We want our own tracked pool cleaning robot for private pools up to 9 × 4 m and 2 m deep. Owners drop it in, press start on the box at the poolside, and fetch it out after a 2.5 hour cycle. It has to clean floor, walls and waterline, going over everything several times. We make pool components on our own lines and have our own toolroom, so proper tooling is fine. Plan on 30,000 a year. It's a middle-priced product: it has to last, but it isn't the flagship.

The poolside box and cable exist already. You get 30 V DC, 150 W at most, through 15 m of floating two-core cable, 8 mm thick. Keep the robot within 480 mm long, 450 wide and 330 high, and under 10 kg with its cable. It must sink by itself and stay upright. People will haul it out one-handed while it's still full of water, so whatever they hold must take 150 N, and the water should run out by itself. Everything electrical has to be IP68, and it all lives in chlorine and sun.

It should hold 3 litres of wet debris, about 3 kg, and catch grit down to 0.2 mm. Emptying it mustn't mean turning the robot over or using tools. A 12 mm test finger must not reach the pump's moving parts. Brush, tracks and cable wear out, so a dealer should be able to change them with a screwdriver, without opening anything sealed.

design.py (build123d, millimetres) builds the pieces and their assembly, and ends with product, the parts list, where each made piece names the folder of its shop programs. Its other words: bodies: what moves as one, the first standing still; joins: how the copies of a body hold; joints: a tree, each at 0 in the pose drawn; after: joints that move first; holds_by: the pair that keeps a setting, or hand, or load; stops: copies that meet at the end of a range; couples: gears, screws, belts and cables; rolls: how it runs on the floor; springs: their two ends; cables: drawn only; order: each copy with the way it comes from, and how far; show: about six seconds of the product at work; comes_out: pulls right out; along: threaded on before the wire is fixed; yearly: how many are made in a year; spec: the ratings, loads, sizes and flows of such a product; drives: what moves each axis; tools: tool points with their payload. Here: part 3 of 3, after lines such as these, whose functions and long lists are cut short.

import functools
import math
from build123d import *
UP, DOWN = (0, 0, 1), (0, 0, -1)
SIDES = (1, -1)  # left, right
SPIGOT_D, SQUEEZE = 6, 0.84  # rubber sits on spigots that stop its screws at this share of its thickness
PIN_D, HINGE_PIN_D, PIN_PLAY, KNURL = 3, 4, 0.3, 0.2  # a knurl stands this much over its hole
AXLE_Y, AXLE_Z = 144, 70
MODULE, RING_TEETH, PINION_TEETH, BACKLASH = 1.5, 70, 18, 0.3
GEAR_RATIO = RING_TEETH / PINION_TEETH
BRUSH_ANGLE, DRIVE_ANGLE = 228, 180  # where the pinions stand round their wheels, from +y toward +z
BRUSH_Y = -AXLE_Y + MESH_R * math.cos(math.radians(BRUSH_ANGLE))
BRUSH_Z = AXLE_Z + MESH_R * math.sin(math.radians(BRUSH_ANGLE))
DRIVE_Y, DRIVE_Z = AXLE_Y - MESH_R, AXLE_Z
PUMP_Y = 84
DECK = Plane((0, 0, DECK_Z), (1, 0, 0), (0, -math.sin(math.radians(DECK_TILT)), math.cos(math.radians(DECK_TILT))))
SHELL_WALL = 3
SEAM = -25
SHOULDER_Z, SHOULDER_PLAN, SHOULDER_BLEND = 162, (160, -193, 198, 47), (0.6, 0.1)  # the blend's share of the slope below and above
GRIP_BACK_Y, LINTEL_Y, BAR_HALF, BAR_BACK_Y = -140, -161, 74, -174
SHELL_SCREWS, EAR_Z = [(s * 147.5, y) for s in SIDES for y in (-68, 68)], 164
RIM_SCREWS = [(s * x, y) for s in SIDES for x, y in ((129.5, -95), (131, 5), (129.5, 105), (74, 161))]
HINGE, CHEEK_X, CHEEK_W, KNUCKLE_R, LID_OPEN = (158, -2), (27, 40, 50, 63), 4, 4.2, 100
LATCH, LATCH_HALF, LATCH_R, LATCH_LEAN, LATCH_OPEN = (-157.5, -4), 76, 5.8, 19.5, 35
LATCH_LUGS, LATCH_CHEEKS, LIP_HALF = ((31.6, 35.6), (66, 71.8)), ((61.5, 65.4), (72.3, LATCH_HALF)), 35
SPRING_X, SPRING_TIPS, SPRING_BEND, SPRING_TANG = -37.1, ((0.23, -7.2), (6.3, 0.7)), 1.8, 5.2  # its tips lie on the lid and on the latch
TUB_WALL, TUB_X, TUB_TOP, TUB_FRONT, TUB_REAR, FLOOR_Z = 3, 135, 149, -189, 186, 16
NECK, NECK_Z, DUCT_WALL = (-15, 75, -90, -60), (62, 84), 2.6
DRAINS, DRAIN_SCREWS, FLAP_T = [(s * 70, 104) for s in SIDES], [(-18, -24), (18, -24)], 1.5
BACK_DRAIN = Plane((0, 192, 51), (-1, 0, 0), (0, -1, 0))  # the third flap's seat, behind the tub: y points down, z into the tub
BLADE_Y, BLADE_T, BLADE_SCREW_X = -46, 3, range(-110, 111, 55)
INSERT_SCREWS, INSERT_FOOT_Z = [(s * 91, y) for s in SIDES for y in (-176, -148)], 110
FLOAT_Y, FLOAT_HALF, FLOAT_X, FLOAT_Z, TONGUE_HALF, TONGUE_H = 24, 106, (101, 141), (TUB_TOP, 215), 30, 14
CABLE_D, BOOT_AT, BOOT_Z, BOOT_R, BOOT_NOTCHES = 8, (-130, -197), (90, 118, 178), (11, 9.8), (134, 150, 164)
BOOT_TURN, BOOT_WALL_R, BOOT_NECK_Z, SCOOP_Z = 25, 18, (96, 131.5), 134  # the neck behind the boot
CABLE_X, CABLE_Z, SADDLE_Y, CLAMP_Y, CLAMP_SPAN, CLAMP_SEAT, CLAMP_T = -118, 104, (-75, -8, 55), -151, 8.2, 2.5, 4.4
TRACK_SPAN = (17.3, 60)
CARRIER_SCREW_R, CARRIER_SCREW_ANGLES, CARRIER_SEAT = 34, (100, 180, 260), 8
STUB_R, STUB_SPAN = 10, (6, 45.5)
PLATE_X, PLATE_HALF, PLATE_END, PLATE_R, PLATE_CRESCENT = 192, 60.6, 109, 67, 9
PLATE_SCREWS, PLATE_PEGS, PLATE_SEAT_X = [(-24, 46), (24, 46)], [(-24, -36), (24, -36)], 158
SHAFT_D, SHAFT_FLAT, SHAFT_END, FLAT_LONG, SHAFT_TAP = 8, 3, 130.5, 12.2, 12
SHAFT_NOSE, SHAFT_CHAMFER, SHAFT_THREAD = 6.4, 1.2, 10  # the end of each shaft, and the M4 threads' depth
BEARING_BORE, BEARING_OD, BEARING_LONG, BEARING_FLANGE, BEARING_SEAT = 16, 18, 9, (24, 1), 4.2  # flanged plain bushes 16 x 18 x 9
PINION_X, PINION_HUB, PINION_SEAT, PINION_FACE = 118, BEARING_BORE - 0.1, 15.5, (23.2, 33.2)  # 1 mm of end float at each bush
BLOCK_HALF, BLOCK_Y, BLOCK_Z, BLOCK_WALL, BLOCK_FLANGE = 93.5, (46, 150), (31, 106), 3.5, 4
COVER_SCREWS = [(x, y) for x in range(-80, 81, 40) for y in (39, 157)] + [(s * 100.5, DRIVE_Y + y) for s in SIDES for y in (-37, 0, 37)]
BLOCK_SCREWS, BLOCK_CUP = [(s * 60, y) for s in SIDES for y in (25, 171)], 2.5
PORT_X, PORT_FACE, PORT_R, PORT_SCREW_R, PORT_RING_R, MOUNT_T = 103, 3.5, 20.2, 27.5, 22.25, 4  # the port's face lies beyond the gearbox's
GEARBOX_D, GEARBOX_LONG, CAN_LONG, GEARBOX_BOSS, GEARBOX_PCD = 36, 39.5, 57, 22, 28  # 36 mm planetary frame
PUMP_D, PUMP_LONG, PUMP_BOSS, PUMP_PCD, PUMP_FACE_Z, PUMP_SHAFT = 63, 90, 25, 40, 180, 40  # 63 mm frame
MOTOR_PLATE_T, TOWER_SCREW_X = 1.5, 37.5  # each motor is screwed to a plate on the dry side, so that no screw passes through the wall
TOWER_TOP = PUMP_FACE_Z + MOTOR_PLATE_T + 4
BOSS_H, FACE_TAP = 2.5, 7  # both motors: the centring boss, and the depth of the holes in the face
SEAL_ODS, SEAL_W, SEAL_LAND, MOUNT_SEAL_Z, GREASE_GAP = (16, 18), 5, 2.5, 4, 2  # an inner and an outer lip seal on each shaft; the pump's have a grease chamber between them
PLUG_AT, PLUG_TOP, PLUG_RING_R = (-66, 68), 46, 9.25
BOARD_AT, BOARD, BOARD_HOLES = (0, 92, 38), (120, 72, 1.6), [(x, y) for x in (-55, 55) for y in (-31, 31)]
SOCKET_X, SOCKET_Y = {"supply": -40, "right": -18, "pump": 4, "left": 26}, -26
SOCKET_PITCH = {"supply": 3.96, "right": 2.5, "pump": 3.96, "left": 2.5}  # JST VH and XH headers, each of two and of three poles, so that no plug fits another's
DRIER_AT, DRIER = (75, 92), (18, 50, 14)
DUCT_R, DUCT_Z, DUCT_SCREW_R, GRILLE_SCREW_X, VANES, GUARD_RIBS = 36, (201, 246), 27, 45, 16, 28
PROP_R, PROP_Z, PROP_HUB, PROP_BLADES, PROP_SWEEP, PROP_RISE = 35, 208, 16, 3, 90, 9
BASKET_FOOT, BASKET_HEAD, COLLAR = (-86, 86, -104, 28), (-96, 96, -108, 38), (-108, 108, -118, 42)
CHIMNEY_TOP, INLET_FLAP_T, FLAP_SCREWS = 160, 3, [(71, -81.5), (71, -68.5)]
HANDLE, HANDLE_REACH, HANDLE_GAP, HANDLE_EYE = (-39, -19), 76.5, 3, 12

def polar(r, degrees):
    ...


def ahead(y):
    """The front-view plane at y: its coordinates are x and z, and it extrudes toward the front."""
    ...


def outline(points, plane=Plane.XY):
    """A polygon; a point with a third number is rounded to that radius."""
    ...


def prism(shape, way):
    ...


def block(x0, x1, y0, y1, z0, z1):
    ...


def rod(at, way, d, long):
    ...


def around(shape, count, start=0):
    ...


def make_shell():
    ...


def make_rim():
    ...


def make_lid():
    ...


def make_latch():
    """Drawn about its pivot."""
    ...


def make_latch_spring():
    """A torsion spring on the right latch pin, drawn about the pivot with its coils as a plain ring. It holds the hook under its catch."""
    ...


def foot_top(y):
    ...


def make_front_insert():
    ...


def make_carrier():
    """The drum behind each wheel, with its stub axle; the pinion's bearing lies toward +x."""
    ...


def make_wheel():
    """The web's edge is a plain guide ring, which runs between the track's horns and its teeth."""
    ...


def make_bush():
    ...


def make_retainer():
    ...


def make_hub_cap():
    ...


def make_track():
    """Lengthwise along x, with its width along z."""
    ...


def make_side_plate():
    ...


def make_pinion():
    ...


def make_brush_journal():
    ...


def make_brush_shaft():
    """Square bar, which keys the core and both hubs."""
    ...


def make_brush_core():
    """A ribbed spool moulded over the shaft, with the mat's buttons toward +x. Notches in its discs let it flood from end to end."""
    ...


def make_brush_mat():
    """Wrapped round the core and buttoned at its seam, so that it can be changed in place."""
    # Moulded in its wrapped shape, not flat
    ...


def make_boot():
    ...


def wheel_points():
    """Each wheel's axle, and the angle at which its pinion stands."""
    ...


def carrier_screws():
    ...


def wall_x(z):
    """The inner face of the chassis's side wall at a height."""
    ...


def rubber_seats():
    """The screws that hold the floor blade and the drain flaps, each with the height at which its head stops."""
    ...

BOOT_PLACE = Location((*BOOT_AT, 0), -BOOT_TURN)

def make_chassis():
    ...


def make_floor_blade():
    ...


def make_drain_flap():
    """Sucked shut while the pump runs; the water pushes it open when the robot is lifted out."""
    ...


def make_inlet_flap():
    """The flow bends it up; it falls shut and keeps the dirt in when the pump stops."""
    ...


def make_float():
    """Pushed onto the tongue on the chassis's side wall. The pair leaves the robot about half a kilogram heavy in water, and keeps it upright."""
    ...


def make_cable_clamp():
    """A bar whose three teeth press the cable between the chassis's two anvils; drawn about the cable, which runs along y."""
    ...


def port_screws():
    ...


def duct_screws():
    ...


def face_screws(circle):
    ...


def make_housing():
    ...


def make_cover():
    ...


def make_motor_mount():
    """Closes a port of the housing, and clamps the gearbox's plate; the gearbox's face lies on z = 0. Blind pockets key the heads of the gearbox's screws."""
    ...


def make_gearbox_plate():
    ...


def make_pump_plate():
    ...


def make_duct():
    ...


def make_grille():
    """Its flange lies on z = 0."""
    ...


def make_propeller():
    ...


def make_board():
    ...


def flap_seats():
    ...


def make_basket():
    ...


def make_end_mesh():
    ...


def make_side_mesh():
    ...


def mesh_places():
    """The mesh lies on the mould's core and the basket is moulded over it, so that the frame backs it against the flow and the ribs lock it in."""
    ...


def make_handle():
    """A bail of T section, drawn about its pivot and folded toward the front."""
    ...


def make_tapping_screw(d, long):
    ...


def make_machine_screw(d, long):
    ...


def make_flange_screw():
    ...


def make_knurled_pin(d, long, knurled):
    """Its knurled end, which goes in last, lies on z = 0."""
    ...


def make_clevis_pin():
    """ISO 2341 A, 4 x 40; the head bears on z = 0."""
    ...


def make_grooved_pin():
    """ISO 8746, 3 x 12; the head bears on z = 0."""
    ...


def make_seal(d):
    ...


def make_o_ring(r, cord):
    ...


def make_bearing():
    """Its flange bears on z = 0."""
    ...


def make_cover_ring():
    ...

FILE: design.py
def motor_case(d, long, boss, circle, screw, terminals):
    """A motor's outside: its face lies on z = 0, and it runs down from there."""
    with BuildPart() as case:
        Cylinder(d / 2, long, align=(Align.CENTER, Align.CENTER, Align.MAX))
        chamfer(case.edges().filter_by(GeomType.CIRCLE), 0.8)
        add([rod((0, 0, 0), UP, boss, BOSS_H), rod((0, 0, -long), DOWN, d / 3, 2)])
        add([block(x - 1.6, x + 1.6, y - 0.3, y + 0.3, -long - 4, 1 - long) for x, y in terminals])
        add([rod((0, 0, z), UP, d + 1, 0.6) - rod((0, 0, z), UP, d - 0.8, 0.6) for z in (-8, -GEARBOX_LONG if d == GEARBOX_D else 12 - long)], mode=Mode.SUBTRACT)
        add([rod((x, y, 0), DOWN, screw, FACE_TAP) for x, y in face_screws(circle)] + [rod((0, 0, 3), DOWN, SHAFT_D + 0.1, 23)], mode=Mode.SUBTRACT)
    return case.part


def motor_shaft(long, flats):
    """A 20 degree nose and a 30 degree ramp behind each flat let it pass the seals' lips, to ISO 6194."""
    r, start = SHAFT_D / 2, long - FLAT_LONG
    nose, ramp = (r - SHAFT_NOSE / 2) / math.tan(math.radians(20)), 2 / math.tan(math.radians(30))
    flat = outline([(SHAFT_FLAT, long + 1), (SHAFT_FLAT, start), (SHAFT_FLAT + 2, start - ramp), (SHAFT_FLAT + 2, long + 1)], ahead(-r))
    with BuildPart() as shaft:
        revolve(outline([(0, -20), (r, -20), (r, long - nose), (SHAFT_NOSE / 2, long), (0, long)], Plane.XZ), Axis.Z)
        add([*around(prism(flat, (0, SHAFT_D, 0)), flats), rod((0, 0, long), DOWN, 4, SHAFT_TAP)], mode=Mode.SUBTRACT)
    return shaft.part


DRIVE_TERMINALS, PUMP_TERMINALS = [(0, -12), (0, 12)], [(-10, -20), (10, -20)]


def make_drive_motor():
    return motor_case(GEARBOX_D, GEARBOX_LONG + CAN_LONG, GEARBOX_BOSS, GEARBOX_PCD, 3, DRIVE_TERMINALS)


def make_drive_shaft():
    return motor_shaft(SHAFT_END - PORT_X, 4)


def make_pump_motor():
    return motor_case(PUMP_D, PUMP_LONG, PUMP_BOSS, PUMP_PCD, 4, PUMP_TERMINALS)


def make_pump_shaft():
    return motor_shaft(PUMP_SHAFT, 1)


def make_cable_socket():
    """Its flange bears on z = 0, with a groove for the O-ring; the pins are potted in."""
    with BuildPart() as body:
        revolve(outline([(0, -9), (7.3, -9), (8, -8.3), (8, 1.15), (PLUG_RING_R + 1.05, 1.15), (PLUG_RING_R + 1.05, 0), (12, 0), (12, 3.5), (8, 3.5), (8, 13.5), (7.5, 14), (5.5, 14), (5.5, 4), (0, 4)], Plane.XZ), Axis.Z)
    return body.part


def make_cable_plug():
    """Nose, coupling nut, body and gland nut, drawn on its socket."""
    with BuildPart() as plug:
        revolve(outline([(0, 4.5), (5, 4.5), (5.4, 5), (5.4, 14), (8, 14), (8, 6), (10.5, 6), (10.5, 19), (8, 19), (8, 33), (9, 33), (9, PLUG_TOP, 3.5), (CABLE_D / 2, PLUG_TOP), (CABLE_D / 2, 26), (0, 26)], Plane.XZ), Axis.Z)
        add(around(rod((11, 0, 5), UP, 2.4, 12), 12), mode=Mode.SUBTRACT)
    return plug.part


def make_socket_nut():
    with BuildPart() as nut:
        with BuildSketch():
            RegularPolygon(11, 6, major_radius=False)
            Circle(8, mode=Mode.SUBTRACT)
        extrude(amount=5)
    return nut.part


def make_desiccant():
    with BuildPart() as bag:
        Box(*DRIER, align=(Align.CENTER, Align.CENTER, Align.MIN))
        fillet(bag.edges(), 3)
    return bag.part


# ---------------------------------------------------------------- assembly

def outward(side, x, y, z, turn=0):
    """A place on an axle: z points out of that side, and x stands at turn from +y toward +z."""
    return Location(Plane((side * x, y, z), (0, *polar(1, turn)), (side, 0, 0)))


def facing(at, way=UP):
    return Location(Plane(at, z_dir=way))


def meshed(angle, near):
    """The turn, close to near, at which a pinion that stands at angle in its wheel is in mesh."""
    turn, pitch = angle - angle % (360 / RING_TEETH) * GEAR_RATIO, 360 / PINION_TEETH
    return turn + pitch * round((near - turn) / pitch)


def on_deck(y, w, x=0):
    return list(DECK.from_local_coords((x, y, w)))


WHEELS = [(s, y, angle) for s in SIDES for y, angle in wheel_points()]  # left front, left rear, right front, right rear
BRUSH_TURN, DRIVE_TURN = meshed(BRUSH_ANGLE, 280), meshed(DRIVE_ANGLE, 90)
BRUSH_PLACE = outward(1, 0, BRUSH_Y, BRUSH_Z, BRUSH_TURN)
AXLE_ENDS = [(s, DRIVE_Y, DRIVE_Z, DRIVE_TURN) for s in SIDES] + [(s, BRUSH_Y, BRUSH_Z, BRUSH_TURN) for s in SIDES]
PORTS = [outward(s, PORT_X, DRIVE_Y, DRIVE_Z) for s in SIDES]
PUMP = Location((0, PUMP_Y, 0))
SEAL_SEATS = [*((port * Location((0, 0, MOUNT_SEAL_Z)), 0) for port in PORTS), (PUMP * Location((0, 0, TOWER_TOP)), GREASE_GAP)]
BOOT_EXIT = (BOOT_PLACE * Location((0, 3 * CABLE_D, CABLE_Z))).position

if __name__ == "__main__":
    carrier, wheel, bush, retainer, hub_cap, track, side_plate = make_carrier(), make_wheel(), make_bush(), make_retainer(), make_hub_cap(), make_track(), make_side_plate()
    pinion, mount, port_ring, drive_motor, drive_shaft = make_pinion(), make_motor_mount(), make_o_ring(PORT_RING_R, 2.5), make_drive_motor(), make_drive_shaft()
    foam, drain_flap, end_mesh, side_mesh = make_float(), make_drain_flap(), make_end_mesh(), make_side_mesh()
    screw, small_screw, flange_screw = make_tapping_screw(3.9, 13), make_tapping_screw(2.9, 9.5), make_flange_screw()
    hinge_pin, latch_pin, handle_pin = make_clevis_pin(), make_knurled_pin(PIN_D, 45, 3.5), make_grooved_pin()
    bearing, gearbox_plate, seal, outer_seal = make_bearing(), make_gearbox_plate(), make_seal(SEAL_ODS[0]), make_seal(SEAL_ODS[1])
    assembly = Compound(children=[
        Location() * make_chassis(),  # Chassis-1
        Location() * make_shell(),  # Shell-1
        *[facing((x, y, EAR_Z - 3), DOWN) * make_tapping_screw(3.9, 16) for x, y in SHELL_SCREWS],  # Shell screw
        DECK.location * make_rim(),  # Rim-1
        *[DECK.location * facing((x, y, SEAM - SHELL_WALL), DOWN) * screw for x, y in RIM_SCREWS],  # Rim screw
        DECK.location * make_lid(),  # Lid-1
        *[DECK.location * facing((s * CHEEK_X[0], *HINGE), (-s, 0, 0)) * hinge_pin for s in SIDES],  # Hinge pin
        DECK.location * Location((0, *LATCH)) * make_latch(),  # Latch-1
        *[DECK.location * facing((s * LATCH_HALF, *LATCH), (-s, 0, 0)) * latch_pin for s in SIDES],  # Latch pin
        DECK.location * Location((0, *LATCH)) * make_latch_spring(),  # Latch spring-1
        Location() * make_front_insert(),  # Front insert-1
        *[facing((x, y, foot_top(y))) * screw for x, y in INSERT_SCREWS],  # Insert screw
        *[Location((0, FLOAT_Y, 0), turn) * foam for turn in (0, 180)],  # Float
        Location((0, BLADE_Y, FLOOR_Z)) * make_floor_blade(),  # Floor blade-1
        *[facing(seat, DOWN) * flange_screw for seat in rubber_seats()[0]],  # Blade screw
        *[place * drain_flap for place in (*[Location((x, y, FLOOR_Z - FLAP_T)) for x, y in DRAINS], BACK_DRAIN.offset(-FLAP_T).location)],  # Drain flap
        *[place * flange_screw for place in (*[facing(seat, DOWN) for seat in rubber_seats()[1]], *[BACK_DRAIN.location * facing((x, y, -FLAP_T * SQUEEZE), DOWN) for x, y in DRAIN_SCREWS])],  # Drain screw
        BOOT_PLACE * make_boot(),  # Cable boot-1
        Location((CABLE_X, CLAMP_Y, CABLE_Z)) * make_cable_clamp(),  # Cable clamp-1
        *[facing((CABLE_X + s * CLAMP_SPAN, CLAMP_Y, CABLE_Z + CLAMP_SEAT + CLAMP_T)) * screw for s in SIDES],  # Clamp screw
        *[outward(s, TUB_X, y, AXLE_Z, angle) * carrier for s, y, angle in WHEELS],  # Wheel carrier
        *[outward(s, TUB_X + CARRIER_SEAT + 2.5, y, z) * screw for s in SIDES for y, z in carrier_screws()],  # Carrier screw
        *[outward(s, TUB_X + BEARING_SEAT, y, z) * bearing for s, y, z, _ in AXLE_ENDS],  # Pinion bush
        *[outward(s, TUB_X, y, AXLE_Z) * wheel for s, y, _ in WHEELS],  # Wheel
        *[outward(s, TUB_X, y, AXLE_Z) * bush for s, y, _ in WHEELS],  # Wheel bush
        *[outward(s, TUB_X + STUB_SPAN[1], y, AXLE_Z) * retainer for s, y, _ in WHEELS],  # Retainer
        *[outward(s, TUB_X + STUB_SPAN[1] + 2.5, y, AXLE_Z) * screw for s, y, _ in WHEELS],  # Axle screw
        *[outward(s, TUB_X, y, AXLE_Z) * hub_cap for s, y, _ in WHEELS],  # Hub cap
        *[outward(s, TUB_X + TRACK_SPAN[0], 0, AXLE_Z) * track for s in SIDES],  # Track
        *[outward(s, PLATE_X, 0, AXLE_Z, 90 - 90 * s) * side_plate for s in SIDES],  # Side plate
        *[facing((s * wall_x(AXLE_Z + z), y, AXLE_Z + z), (-s, 0, 0)) * make_tapping_screw(3.9, 38) for s in SIDES for y, z in PLATE_SCREWS],  # Plate screw
        *[outward(s, PINION_X, y, z, turn) * pinion for s, y, z, turn in AXLE_ENDS[:3]],  # Pinion
        outward(-1, PINION_X, BRUSH_Y, BRUSH_Z, BRUSH_TURN) * make_brush_journal(),  # Brush journal-1
        *[outward(s, PINION_X + PINION_SEAT, y, z) * make_machine_screw(4, 10) for s, y, z, _ in AXLE_ENDS],  # Shaft screw
        BRUSH_PLACE * make_brush_shaft(),  # Brush shaft-1
        BRUSH_PLACE * make_brush_core(),  # Brush core-1
        BRUSH_PLACE * make_brush_mat(),  # Brush mat-1
        Location() * make_housing(),  # Motor housing-1
        *[facing((x, y, BLOCK_Z[0] + BLOCK_FLANGE)) * screw for x, y in BLOCK_SCREWS],  # Block screw
        Location() * make_cover(),  # Housing cover-1
        Location((0, 0, BLOCK_Z[0] - 1.175)) * make_cover_ring(),  # Cover ring-1
        *[facing((x, y, BLOCK_Z[0] - 4), DOWN) * screw for x, y in COVER_SCREWS],  # Cover screw
        Location(BOARD_AT) * make_board(),  # Control board-1
        *[Location(BOARD_AT) * facing((x, y, BOARD[2])) * small_screw for x, y in BOARD_HOLES],  # Board screw
        Location((*DRIER_AT, BLOCK_Z[0])) * make_desiccant(),  # Desiccant-1
        Location((*PLUG_AT, BLOCK_Z[1])) * make_cable_socket(),  # Cable socket-1
        Location((*PLUG_AT, BLOCK_Z[1] + 0.575)) * make_o_ring(PLUG_RING_R, 1.5),  # Socket ring-1
        Location((*PLUG_AT, BLOCK_Z[1] - BLOCK_WALL - 5)) * make_socket_nut(),  # Socket nut-1
        Location((*PLUG_AT, BLOCK_Z[1])) * make_cable_plug(),  # Cable plug-1
        *[port * mount for port in PORTS],  # Motor mount
        *[port * Location((0, 0, PORT_FACE + 0.975)) * port_ring for port in PORTS],  # Port ring
        *[port * Location((x, y, PORT_FACE + MOUNT_T)) * make_tapping_screw(2.9, 13) for port in PORTS for x, y in port_screws()],  # Mount screw
        *[port * drive_motor for port in PORTS],  # Drive motor
        *[outward(s, PORT_X, DRIVE_Y, DRIVE_Z, DRIVE_TURN) * drive_shaft for s in SIDES],  # Drive shaft
        *[port * gearbox_plate for port in PORTS],  # Gearbox plate
        *[port * Location((x, y, MOTOR_PLATE_T)) * make_machine_screw(3, 6) for port in PORTS for x, y in face_screws(GEARBOX_PCD)],  # Gearbox screw
        *[place * seal for place, _ in SEAL_SEATS],  # Shaft seal
        *[place * Location((0, 0, SEAL_W + gap)) * outer_seal for place, gap in SEAL_SEATS],  # Outer seal
        PUMP * Location((0, 0, PUMP_FACE_Z)) * make_pump_motor(),  # Pump motor-1
        PUMP * Location((0, 0, PUMP_FACE_Z)) * make_pump_shaft(),  # Pump shaft-1
        PUMP * Location((0, 0, PUMP_FACE_Z)) * make_pump_plate(),  # Pump plate-1
        *[PUMP * Location((x, y, PUMP_FACE_Z + MOTOR_PLATE_T)) * make_machine_screw(4, 6) for x, y in face_screws(PUMP_PCD)],  # Pump screw
        *[PUMP * facing((s * TOWER_SCREW_X, 0, PUMP_FACE_Z), DOWN) * make_tapping_screw(3.9, 9.5) for s in SIDES],  # Tower screw
        PUMP * make_duct(),  # Pump duct-1
        *[PUMP * Location((x, y, DUCT_Z[0] + 3)) * make_tapping_screw(2.9, 13) for x, y in duct_screws()],  # Duct screw
        PUMP * Location((0, 0, PROP_Z)) * make_propeller(),  # Propeller-1
        PUMP * Location((0, 0, PROP_Z + PROP_HUB)) * make_machine_screw(4, 10),  # Propeller screw-1
        PUMP * Location((0, 0, DUCT_Z[1])) * make_grille(),  # Pump grille-1
        *[PUMP * Location((s * GRILLE_SCREW_X, 0, DUCT_Z[1] + 2.5)) * small_screw for s in SIDES],  # Grille screw
        Location() * make_basket(),  # Basket-1
        *[place * end_mesh for place in mesh_places()[:2]],  # End mesh
        *[place * side_mesh for place in mesh_places()[2:]],  # Side mesh
        Location((0, 0, CHIMNEY_TOP)) * make_inlet_flap(),  # Inlet flap-1
        *[facing(seat) * flange_screw for seat in flap_seats()],  # Flap screw
        DECK.location * Location((0, *HANDLE)) * make_handle(),  # Basket handle-1
        *[DECK.location * outward(s, COLLAR[1] + 0.1, *HANDLE) * handle_pin for s in SIDES],  # Handle pin
    ])


def copies(name, *numbers):
    return [f"{name}-{n}" for n in numbers]


def first(name, count):
    return copies(name, *range(1, count + 1))


def made(name, material, finish, **more):
    return {name: {"folder": name.lower().replace(" ", "_"), "material": material, "finish": finish, **more}}


def tapped(d, at, way, deep):
    return {"male": False, "d": d, "pitch": {3: 0.5, 4: 0.7, 16: 1.5}[d], "from": list(at), "to": list(Vector(at) + Vector(way) * deep)}


def put(names, way=None, travel=40, **more):
    return {"put": [names] if isinstance(names, str) else names, **({"from": list(way), "travel": travel} if way else {}), **more}


def spring_tip(leg, x):
    return on_deck(LATCH[0] + SPRING_TIPS[leg][0], LATCH[1] + SPRING_TIPS[leg][1], -x)


def drive_unit(n, side):
    """The steps that screw a gearmotor to its plate, push it into its port and close that with the mount."""
    out, back, four = (side, 0, 0), (-side, 0, 0), range(4 * n - 3, 4 * n + 1)
    return [{"group": f"drive {n}", "steps": [put([f"Drive motor-{n}", f"Drive shaft-{n}"]), put(f"Gearbox plate-{n}", out), put(copies("Gearbox screw", *four), out)]}, put(f"@drive {n}", out, 120),
            {"group": f"mount {n}", "steps": [put(f"Motor mount-{n}"), put(f"Shaft seal-{n}", out), put(f"Outer seal-{n}", out), put(f"Port ring-{n}", back)]}, put(f"@mount {n}", out),
            put(copies("Mount screw", *four), out)]


def running_gear(n, side):
    """The steps that fit one side's pinions, wheels, track, caps and plate."""
    out, pair = (side, 0, 0), (2 * n - 1, 2 * n)
    steps = [put([f"Pinion-{n}", "Pinion-3" if side > 0 else "Brush journal-1"], out, 70), put(copies("Shaft screw", n, n + 2), out, 70)]
    for k in pair:
        steps += [{"group": f"wheel {k}", "steps": [put(f"Wheel-{k}"), put(f"Wheel bush-{k}", (-side, 0, 0), 50)]}, put(f"@wheel {k}", out, 70)]
    # The track is hooked behind one wheel's guide ring and wound onto the other by turning it
    return steps + [put(copies("Retainer", *pair), out), put(copies("Axle screw", *pair), out), put(f"Track-{n}", in_place="wound"), put(copies("Hub cap", *pair), out),
                    put(f"Side plate-{n}", out, 60), put(copies("Plate screw", *pair), path=[[-45 * side, 0, 0], [0, 0, 120]])]


def socket(name, pin):
    return [BOARD_AT[0] + SOCKET_X[name] + pin * SOCKET_PITCH[name], BOARD_AT[1] + SOCKET_Y, BOARD_AT[2] + BOARD[2] + 8]


def lead(pin, d, *points):
    return {"d": d, "finish": ("red plastic", "black plastic")[pin], "through": [["chassis", list(at), list(way)] for at, way in points]}


def slack(name, pin, y, far):
    """From a socket into a hairpin that reaches to x = far, so that the cover can be lowered to pull the plug."""
    x, way = socket(name, pin)[0], math.copysign(1, far)
    return (socket(name, pin), UP), ((x + 16 * way, y, 60), (way, 0, 0)), ((far, y, 69), UP), ((far - 12 * way, y, 78), (-way, 0, 0))


def leads():
    """The two cores from the panel socket, and a pair to each motor."""
    for pin in (0, 1):
        yield lead(pin, 2.4, *slack("supply", pin, 62 + 4 * pin, -86), ((PLUG_AT[0], PLUG_AT[1] + 2.6 * pin - 1.3, BLOCK_Z[1] - 9), UP))
        x, y = PUMP_TERMINALS[pin]
        yield lead(pin, 2, *slack("pump", pin, 57 + 3 * pin, 56), ((x + 12, 57 + 3 * pin, 78), RIGHT), ((x, PUMP_Y + y, PUMP_FACE_Z - PUMP_LONG - 4), UP))
        for name, side in zip(("left", "right"), SIDES):
            x, z = side * (PORT_X - GEARBOX_LONG - CAN_LONG - 3), DRIVE_Z + DRIVE_TERMINALS[pin][1]
            yield lead(pin, 1.6, *slack(name, pin, 75 + 3 * pin, side * 66), ((x, DRIVE_Y - 16, z + 3 - 3 * pin), (0, 1, 0)), ((x, DRIVE_Y - 1.6, z), (0, 1, 0)))


WHITE, BLUE, BLACK = "#f4f4f4 plastic", "#1226b4 plastic", "#1b1b1c plastic"
GEARMOTOR = "planetary gear motor 36 mm, 24 V, 110 rpm, 1.5 N m, 1 A, with a long stainless shaft"  # frame and face as sold; the tapped shaft with its square is made to order
PUMP_MOTOR = "brushed DC motor 63 mm, 24 V, 70 W, 2800 rpm, 0.24 N m, 3.8 A, with a stainless shaft in two ball bearings"
STEEL = {"material": "stainless steel 316", "finish": "stainless steel"}
X, LEFT, RIGHT, INTO_DECK = [1, 0, 0], (1, 0, 0), (-1, 0, 0), tuple(-DECK.z_dir)
WHEEL_NAMES = ["left front wheel", "left rear wheel", "right front wheel", "right rear wheel"]
TRACK_TORQUE, TRACK_SPEED = round(1.5 * GEAR_RATIO * 0.9, 1), round(110 * 6 / GEAR_RATIO)  # the speed is that without load
CURRENT_LIMIT = 1.3  # times each motor's rated current

product = {
    "name": "Tracked pool cleaning robot",
    "yearly": 30000,
    "pieces": {
        **made("Chassis", "ABS", BLACK), **made("Shell", "ASA", WHITE), **made("Rim", "ASA", WHITE), **made("Lid", "ASA", BLUE), **made("Latch", "ASA", BLUE),
        **made("Front insert", "ASA", BLUE), **made("Latch spring", "stainless spring steel 301", "stainless steel"),
        **made("Float", "foam", "dark grey foam"),  # closed-cell EPP of 60 g/l, steam-moulded from beads
        **made("Floor blade", "TPE", "grey rubber"), **made("Drain flap", "rubber EPDM", "black rubber"), **made("Cable boot", "TPU", BLACK), **made("Cable clamp", "PP-GF30", BLACK),
        **made("Wheel carrier", "PP-GF30", BLACK), **made("Wheel", "PP-GF30", BLACK), **made("Wheel bush", "acetal (POM)", WHITE), **made("Retainer", "acetal (POM)", WHITE),
        **made("Hub cap", "ASA", "#303032 plastic"), **made("Track", "TPU", "#262625 plastic"), **made("Side plate", "ASA", "#464749 plastic"),
        **made("Pinion", "acetal (POM)", WHITE), **made("Brush journal", "acetal (POM)", WHITE),
        **made("Brush shaft", "stainless steel 316", "stainless steel", threads=[tapped(4, (0, 0, s * SHAFT_END), (0, 0, -s), SHAFT_THREAD) for s in SIDES]),
        **made("Brush core", "PP-GF30", BLACK), **made("Brush mat", "TPE", "#85878a plastic"),
        **made("Motor housing", "PP-GF30", BLACK), **made("Housing cover", "PP-GF30", BLACK), **made("Motor mount", "PP-GF30", BLACK), **made("Control board", "FR4", "green"),
        **made("Gearbox plate", "stainless steel 316", "stainless steel"), **made("Pump plate", "stainless steel 316", "stainless steel"),
        **made("Pump duct", "PP", BLACK), **made("Propeller", "PP-GF30", "#e8dfb8 plastic"), **made("Pump grille", "PP", BLACK),
        **made("Basket", "PP", BLACK), **made("End mesh", "fabric", "#dcdcda plastic"), **made("Side mesh", "fabric", "#dcdcda plastic"),  # woven polyester, 150 micron
        **made("Inlet flap", "silicone", "light grey rubber"), **made("Basket handle", "ASA", BLACK),
        "Drive motor": {"bought": GEARMOTOR, "material": "steel and zinc", "finish": "zinc steel", "grams": 397, "threads": [tapped(3, (x, y, 0), DOWN, FACE_TAP) for x, y in face_screws(GEARBOX_PCD)]},
        "Drive shaft": {"bought": GEARMOTOR, **STEEL, "grams": 17, "threads": [tapped(4, (0, 0, SHAFT_END - PORT_X), DOWN, SHAFT_TAP)]},
        "Pump motor": {"bought": PUMP_MOTOR, "material": "zinc steel", "finish": "blackened steel", "grams": 1100, "threads": [tapped(4, (x, y, 0), DOWN, FACE_TAP) for x, y in face_screws(PUMP_PCD)]},
        "Pump shaft": {"bought": PUMP_MOTOR, **STEEL, "grams": 20, "threads": [tapped(4, (0, 0, PUMP_SHAFT), DOWN, SHAFT_TAP)]},
        **{f"{name} seal": {"bought": f"rotary shaft seal 8 x {d} x 5, pressure type for 3 bar, FKM, stainless spring, packed with waterproof grease", "material": "rubber FKM", "finish": "black rubber", "grams": 2}
           for name, d in zip(("Shaft", "Outer"), SEAL_ODS)},
        "Port ring": {"bought": "ORING 42x2.5", "material": "rubber EPDM", "finish": "black rubber"},
        "Socket ring": {"bought": "ORING 17x1.5", "material": "rubber EPDM", "finish": "black rubber"},
        "Pinion bush": {"bought": "flanged plain bush 16 x 18 x 9, flange 24 x 1, self-lubricating polymer for use under water", "material": "acetal (POM)", "finish": "#3c3c3c plastic", "grams": 1},
        "Cover ring": {"bought": "O-ring 175 x 3, EPDM", "material": "rubber EPDM", "finish": "black rubber", "grams": 5},
        "Cable socket": {"bought": "panel socket M16 x 1.5, 2 poles, keyed, 10 A, IP68, potted, nylon", "material": "PA6", "finish": BLACK, "grams": 7,
                         "threads": [{**tapped(16, at, DOWN, long), "male": True} for at, long in (((0, 0, 0), 9), ((0, 0, 14), 10))]},
        "Cable plug": {"bought": "cable plug with a coupling nut M16 x 1.5 and its own seals, 2 poles, keyed, 10 A, IP68, for an 8 mm cable, nylon", "material": "PA6", "finish": BLACK, "grams": 12,
                       "threads": [tapped(16, (0, 0, 6), UP, 8)]},
        "Socket nut": {"bought": "locknut M16 x 1.5, nylon", "material": "PA6", "finish": BLACK, "grams": 1.3, "threads": [tapped(16, (0, 0, 0), UP, 5)]},
        "Desiccant": {"bought": "silica gel bag 10 g", "material": "fabric", "finish": "#c9a46c paint", "grams": 10},
        **{f"{name} screw": {"bought": "TAPPING 3.9x13", **STEEL} for name in ("Rim", "Insert", "Clamp", "Carrier", "Axle", "Block", "Cover")},
        **{f"{name} screw": {"bought": f"TAPPING {size}", **STEEL} for name, size in (("Shell", "3.9x16"), ("Tower", "3.9x9.5"), ("Plate", "3.9x38"), ("Board", "2.9x9.5"), ("Grille", "2.9x9.5"), ("Mount", "2.9x13"), ("Duct", "2.9x13"))},
        **{f"{name} screw": {"bought": f"ISO7045 {size} with locking patch", **STEEL} for name, size in (("Shaft", "M4x10"), ("Propeller", "M4x10"), ("Pump", "M4x6"), ("Gearbox", "M3x6"))},
        **{f"{name} screw": {"bought": "thread-forming screw for plastics 2.9 x 9.5, flange head 10, stainless", **STEEL, "grams": 1.2,
                             "threads": [{"male": True, "d": 2.9, "pitch": -1.1, "from": [0, 0, 0], "to": [0, 0, -9.5]}]} for name in ("Blade", "Drain", "Flap")},
        "Hinge pin": {"bought": "clevis pin 4 x 40, with a head, stainless, ISO 2341 A", **STEEL, "grams": 4.2},
        "Latch pin": {"bought": "knurled pin 3 x 45, straight knurl at one end, stainless", **STEEL, "grams": 2.5},
        "Handle pin": {"bought": "grooved pin 3 x 12, round head, stainless, ISO 8746", **STEEL, "grams": 0.8},
    },
    "bodies": {
        "chassis": ["Chassis-1"],
        **{name: [f"Wheel-{n}", f"Wheel bush-{n}", f"Hub cap-{n}"] for n, name in enumerate(WHEEL_NAMES, 1)},
        **{f"{name} pinion": [f"Pinion-{n}", f"Drive shaft-{n}", f"Shaft screw-{n}"] for n, name in enumerate(("left", "right"), 1)},
        "brush": ["Brush shaft-1", "Brush core-1", "Brush mat-1", "Pinion-3", "Brush journal-1", *copies("Shaft screw", 3, 4)],
        "propeller": ["Pump shaft-1", "Propeller-1", "Propeller screw-1"],
        "lid": ["Lid-1", "Latch spring-1"],
        "latch": ["Latch-1", *first("Latch pin", 2)],
        "basket": ["Basket-1", *first("End mesh", 2), *first("Side mesh", 2), "Inlet flap-1", *first("Flap screw", 2)],
        "handle": ["Basket handle-1", *first("Handle pin", 2)],
    },

    "joins": [
        *[[f"Wheel bush-{n}", f"Wheel-{n}", "press"] for n in range(1, 5)], *[[f"Hub cap-{n}", f"Wheel-{n}", "snap"] for n in range(1, 5)],
        *[[f"{name} seal-{n}", seat, "press"] for name in ("Shaft", "Outer") for n, seat in enumerate(("Motor mount-1", "Motor mount-2", "Motor housing-1"), 1)],
        *[[pin, "Latch-1", "press"] for pin in first("Latch pin", 2)], *[[pin, "Basket handle-1", "press"] for pin in first("Handle pin", 2)],
        *[[f"Pinion bush-{n}", f"Wheel carrier-{k}", "press"] for n, k in enumerate((2, 4, 1, 3), 1)],
        *[["Basket-1", mesh, "overmould"] for mesh in first("End mesh", 2) + first("Side mesh", 2)],
        *[[foam, "Chassis-1", "press"] for foam in first("Float", 2)],
        ["Cable boot-1", "Chassis-1", "press"], ["Brush core-1", "Brush shaft-1", "overmould"],
        ["Desiccant-1", "Housing cover-1", "press"],  # the soft bag is only wedged in its pocket
        ["Brush mat-1", "Brush core-1", "press"],  # pulled tight round the core, and held and driven by nine buttons
    ],
    "joints": [
        *[{"name": name, "type": "hinge", "on": "chassis", "moves": name, "at": [s * (TUB_X + 25), y, AXLE_Z], "axis": X} for name, (s, y, _) in zip(WHEEL_NAMES, WHEELS)],
        *[{"name": f"{name} pinion", "type": "hinge", "on": "chassis", "moves": f"{name} pinion", "at": [s * PORT_X, DRIVE_Y, DRIVE_Z], "axis": X} for name, s in zip(("left", "right"), SIDES)],
        {"name": "brush", "type": "hinge", "on": "chassis", "moves": "brush", "at": [0, BRUSH_Y, BRUSH_Z], "axis": X},
        {"name": "propeller", "type": "hinge", "on": "chassis", "moves": "propeller", "at": [0, PUMP_Y, PUMP_FACE_Z], "axis": [0, 0, 1]},
        {"name": "lid", "type": "hinge", "on": "chassis", "moves": "lid", "at": on_deck(*HINGE), "axis": [-1, 0, 0], "range": [0, LID_OPEN], "after": {"latch": LATCH_OPEN}},
        {"name": "latch", "type": "hinge", "on": "lid", "moves": "latch", "at": on_deck(*LATCH), "axis": [-1, 0, 0], "range": [0, LATCH_OPEN]},
        {"name": "basket", "type": "slide", "on": "chassis", "moves": "basket", "at": [(NECK[0] + NECK[1]) / 2, (NECK[2] + NECK[3]) / 2, NECK_Z[1] - 5], "axis": [0, 0, 1], "range": [0, 200], "comes_out": True, "holds_by": "hand",
         "after": {"latch": LATCH_OPEN, "lid": LID_OPEN}},
        {"name": "handle", "type": "hinge", "on": "basket", "moves": "handle", "at": on_deck(*HANDLE), "axis": [-1, 0, 0], "range": [0, 180], "holds_by": "hand", "after": {"latch": LATCH_OPEN, "lid": LID_OPEN}},
    ],
    "stops": [
        {"joint": "lid", "at": 0, "between": ["Lid-1", "Rim-1"]}, {"joint": "lid", "at": LID_OPEN, "between": ["Lid-1", "Rim-1"]},
        {"joint": "latch", "at": 0, "between": ["Latch-1", "Lid-1"]}, {"joint": "latch", "at": LATCH_OPEN, "between": ["Latch-1", "Lid-1"]},
        {"joint": "basket", "at": 0, "between": ["Basket-1", "Chassis-1"]},
        {"joint": "handle", "at": 0, "between": ["Basket handle-1", "Basket-1"]}, {"joint": "handle", "at": 180, "between": ["Basket handle-1", "Basket-1"]},
    ],
    "springs": [{"copy": "Latch spring-1", "from": ["lid", spring_tip(0, LATCH_LUGS[0][1] - 2)], "to": ["latch", spring_tip(1, LATCH_CHEEKS[0][0] + 2)]}],
    "couples": [
        *[{"follows": f"{name} pinion", "drive": f"{name} rear wheel", "ratio": GEAR_RATIO, "between": [f"Pinion-{n}", f"Wheel-{2 * n}"]} for n, name in enumerate(("left", "right"), 1)],
        *[{"follows": f"{name} front wheel", "drive": f"{name} rear wheel", "ratio": 1, "between": [f"Wheel-{2 * n - 1}", f"Wheel-{2 * n}"], "belt": f"Track-{n}"} for n, name in enumerate(("left", "right"), 1)],
        {"follows": "brush", "drive": "left front wheel", "ratio": GEAR_RATIO, "between": ["Pinion-3", "Wheel-1"]},
    ],
    "drives": [
        *[{"joint": f"{name} rear wheel", "by": [f"Drive motor-{n}", f"Drive shaft-{n}"], "rated": TRACK_TORQUE, "peak": round(CURRENT_LIMIT * TRACK_TORQUE, 1), "speed": TRACK_SPEED} for n, name in enumerate(("left", "right"), 1)],
        {"joint": "propeller", "by": ["Pump motor-1", "Pump shaft-1"], "rated": 0.24, "peak": round(CURRENT_LIMIT * 0.24, 2), "speed": 2800 * 6},
    ],
    # The wheels run inside the tracks, and only the tracks' cleats touch the floor
    "rolls": {"along": [0, -1, 0], "wheels": [[name, f"Wheel-{n}"] for n, name in enumerate(WHEEL_NAMES, 1)]},
    "tools": [{"on": "Basket-1", "at": [0, -38, 110], "payload_kg": 3}],  # 3 litres of wet dirt
    # Supply rails
    #   30 V, 5 A from the poolside box, whose button starts the cycle and cuts all drives: floating cable, boot, clamp, plug, panel socket, J1, fuse F1 of 6.3 A
    #   5 V, 20 mA from regulator U1: microcontroller U2, current amplifier U7
    #   3.3 V, 1 mA from regulator U5: accelerometer U6
    # Loads, pulsed to a mean of 24 V; together they are held to 5 A from the cable, and the tracks slow down first
    #   left gearmotor, 1 A, limited to 1.3 A: bridge U3, J2, lead pair
    #   right gearmotor, 1 A, limited to 1.3 A: bridge U4, J3, lead pair
    #   pump motor, 3.8 A, cut off at 5 A: MOSFET Q1, J4, lead pair
    # Sensors, to the microcontroller: accelerometer U6 on the board, whose tilt tells floor from wall and shows that the robot lies on its back;
    # a shunt under each motor stage (the pump's with amplifier U7), for jams and dry running. There are no brakes or encoders.
    # Only the end of the 15 m cable is drawn, and the leads without the JST plugs by which they reach the board
    "cables": [
        {"d": CABLE_D, "finish": "#8c8c88 plastic", "through": [["chassis", list(at), list(way)] for at, way in (
            ((-235, -200, 260), (1, 0, -0.25)), ((-160, -199, 229), (0.72, 0, -0.7)), ((*BOOT_AT, BOOT_Z[2]), DOWN), ((*BOOT_AT, CABLE_Z + 24), DOWN),
            (BOOT_EXIT, (*polar(1, 90 - BOOT_TURN), 0)), *(((CABLE_X, y, CABLE_Z), (0, 1, 0)) for y in (CLAMP_Y - 8, CLAMP_Y + 10, *SADDLE_Y, 105)),
            ((-92, 142, 146), UP), ((-79, 105, 192), (0.33, -0.94, 0)), ((*PLUG_AT, BLOCK_Z[1] + PLUG_TOP), DOWN), ((*PLUG_AT, BLOCK_Z[1] + 26), DOWN))]},
        *leads(),
    ],
    "order": [
        put("Chassis-1"),
        put("Drain flap-3", (0, 1, 0)), put(copies("Drain screw", 5, 6), (0, 1, 0)),
        put(first("Drain flap", 2), DOWN), put(first("Drain screw", 4), DOWN), put("Floor blade-1", DOWN), put(first("Blade screw", len(BLADE_SCREW_X)), DOWN),
        put(copies("Wheel carrier", 1, 2), LEFT), put(first("Carrier screw", 6), LEFT, 60), put(copies("Wheel carrier", 3, 4), RIGHT), put(copies("Carrier screw", *range(7, 13)), RIGHT, 60),
        put(copies("Pinion bush", 1, 3), LEFT), put(copies("Pinion bush", 2, 4), RIGHT),
        {"group": "block", "steps": [
            put("Motor housing-1"), put("Shaft seal-3", UP), put("Outer seal-3", UP),
            {"group": "pump", "steps": [put(["Pump motor-1", "Pump shaft-1"]), put("Pump plate-1", UP, 50), put(first("Pump screw", 4), UP, 50)]}, put("@pump", DOWN, 200), put(first("Tower screw", 2), DOWN, 170),
            *drive_unit(1, 1), *drive_unit(2, -1),
            {"group": "socket", "steps": [put("Cable socket-1"), put("Socket ring-1", DOWN)]}, put("@socket", UP, 120), put("Socket nut-1", DOWN, 80),
            {"group": "cover", "steps": [put("Housing cover-1"), put("Control board-1", UP), put(first("Board screw", 4), UP), put("Desiccant-1", UP), put("Cover ring-1", UP)]},
            put("@cover", DOWN), put(first("Cover screw", len(COVER_SCREWS)), DOWN),
            put("Pump duct-1", UP), put(first("Duct screw", 4), UP, 70), put("Propeller-1", UP, 50), put("Propeller screw-1", UP, 50), put("Pump grille-1", UP), put(first("Grille screw", 2), UP)]},
        put("@block", UP, 130), put(first("Block screw", 4), UP, 240),
        put("Cable boot-1", UP, 70), put("Cable clamp-1", UP, 80), put(first("Clamp screw", 2), UP, 90), put("Cable plug-1", UP, 120),
        # The core is moulded over the shaft, not slid on
        {"group": "brush", "steps": [put("Brush shaft-1"), put("Brush core-1", LEFT, 260), put("Brush mat-1", in_place="wound")]},
        put("@brush", DOWN, 80),
        *running_gear(1, 1), *running_gear(2, -1),
        put("Front insert-1", UP, 100), put(first("Insert screw", 4), UP, 150), put(first("Float", 2), UP, 130),
        # The basket is moulded over its mesh
        {"group": "basket", "steps": [put("Basket-1"), put(first("End mesh", 2) + first("Side mesh", 2), UP, 200), put("Inlet flap-1", UP, 100),
                                      put(first("Flap screw", 2), UP, 100), put("Basket handle-1", UP), put("Handle pin-1", LEFT, 15), put("Handle pin-2", RIGHT, 15)]},
        put("@basket", UP, 200),
        {"group": "top", "steps": [
            put("Lid-1"), put("Latch spring-1", INTO_DECK), put("Latch-1", tuple(-DECK.y_dir)), put("Latch pin-1", LEFT, 60), put("Latch pin-2", RIGHT, 60),
            put("Rim-1", INTO_DECK, 50),  # with the latch held open
            *[put(f"Hinge pin-{n}", path=[[-41 * s, 0, 0], list(DECK.y_dir * 7.2), list(DECK.z_dir * 30)]) for n, s in enumerate(SIDES, 1)],  # loose, until the shell's posts trap them
            put("Shell-1", INTO_DECK, 60), put(first("Rim screw", len(RIM_SCREWS)), INTO_DECK, 160)]},
        put("@top", UP, 190), put(first("Shell screw", 4), DOWN, 160),
    ],
    "show": [
        {"move": {"roll": 250, "propeller": 3600}, "seconds": 2.5, "steady": True},
        {"move": {"latch": LATCH_OPEN}, "seconds": 0.4}, {"move": {"lid": LID_OPEN}, "seconds": 1},
        {"move": {"handle": 90}, "seconds": 0.5}, {"move": {"basket": 190}, "seconds": 1.2},
    ],
    "spec": {"size": [400, 430, 290], "grams": 8950, "volts": 30, "watts": 150, "ip": 68,
             "loads": [{"on": "Shell-1", "newtons": 150, "way": [0, -1, 0], "at": [0, BAR_BACK_Y, SHOULDER_Z]}]},  # lifted out by its bar, full of water
}
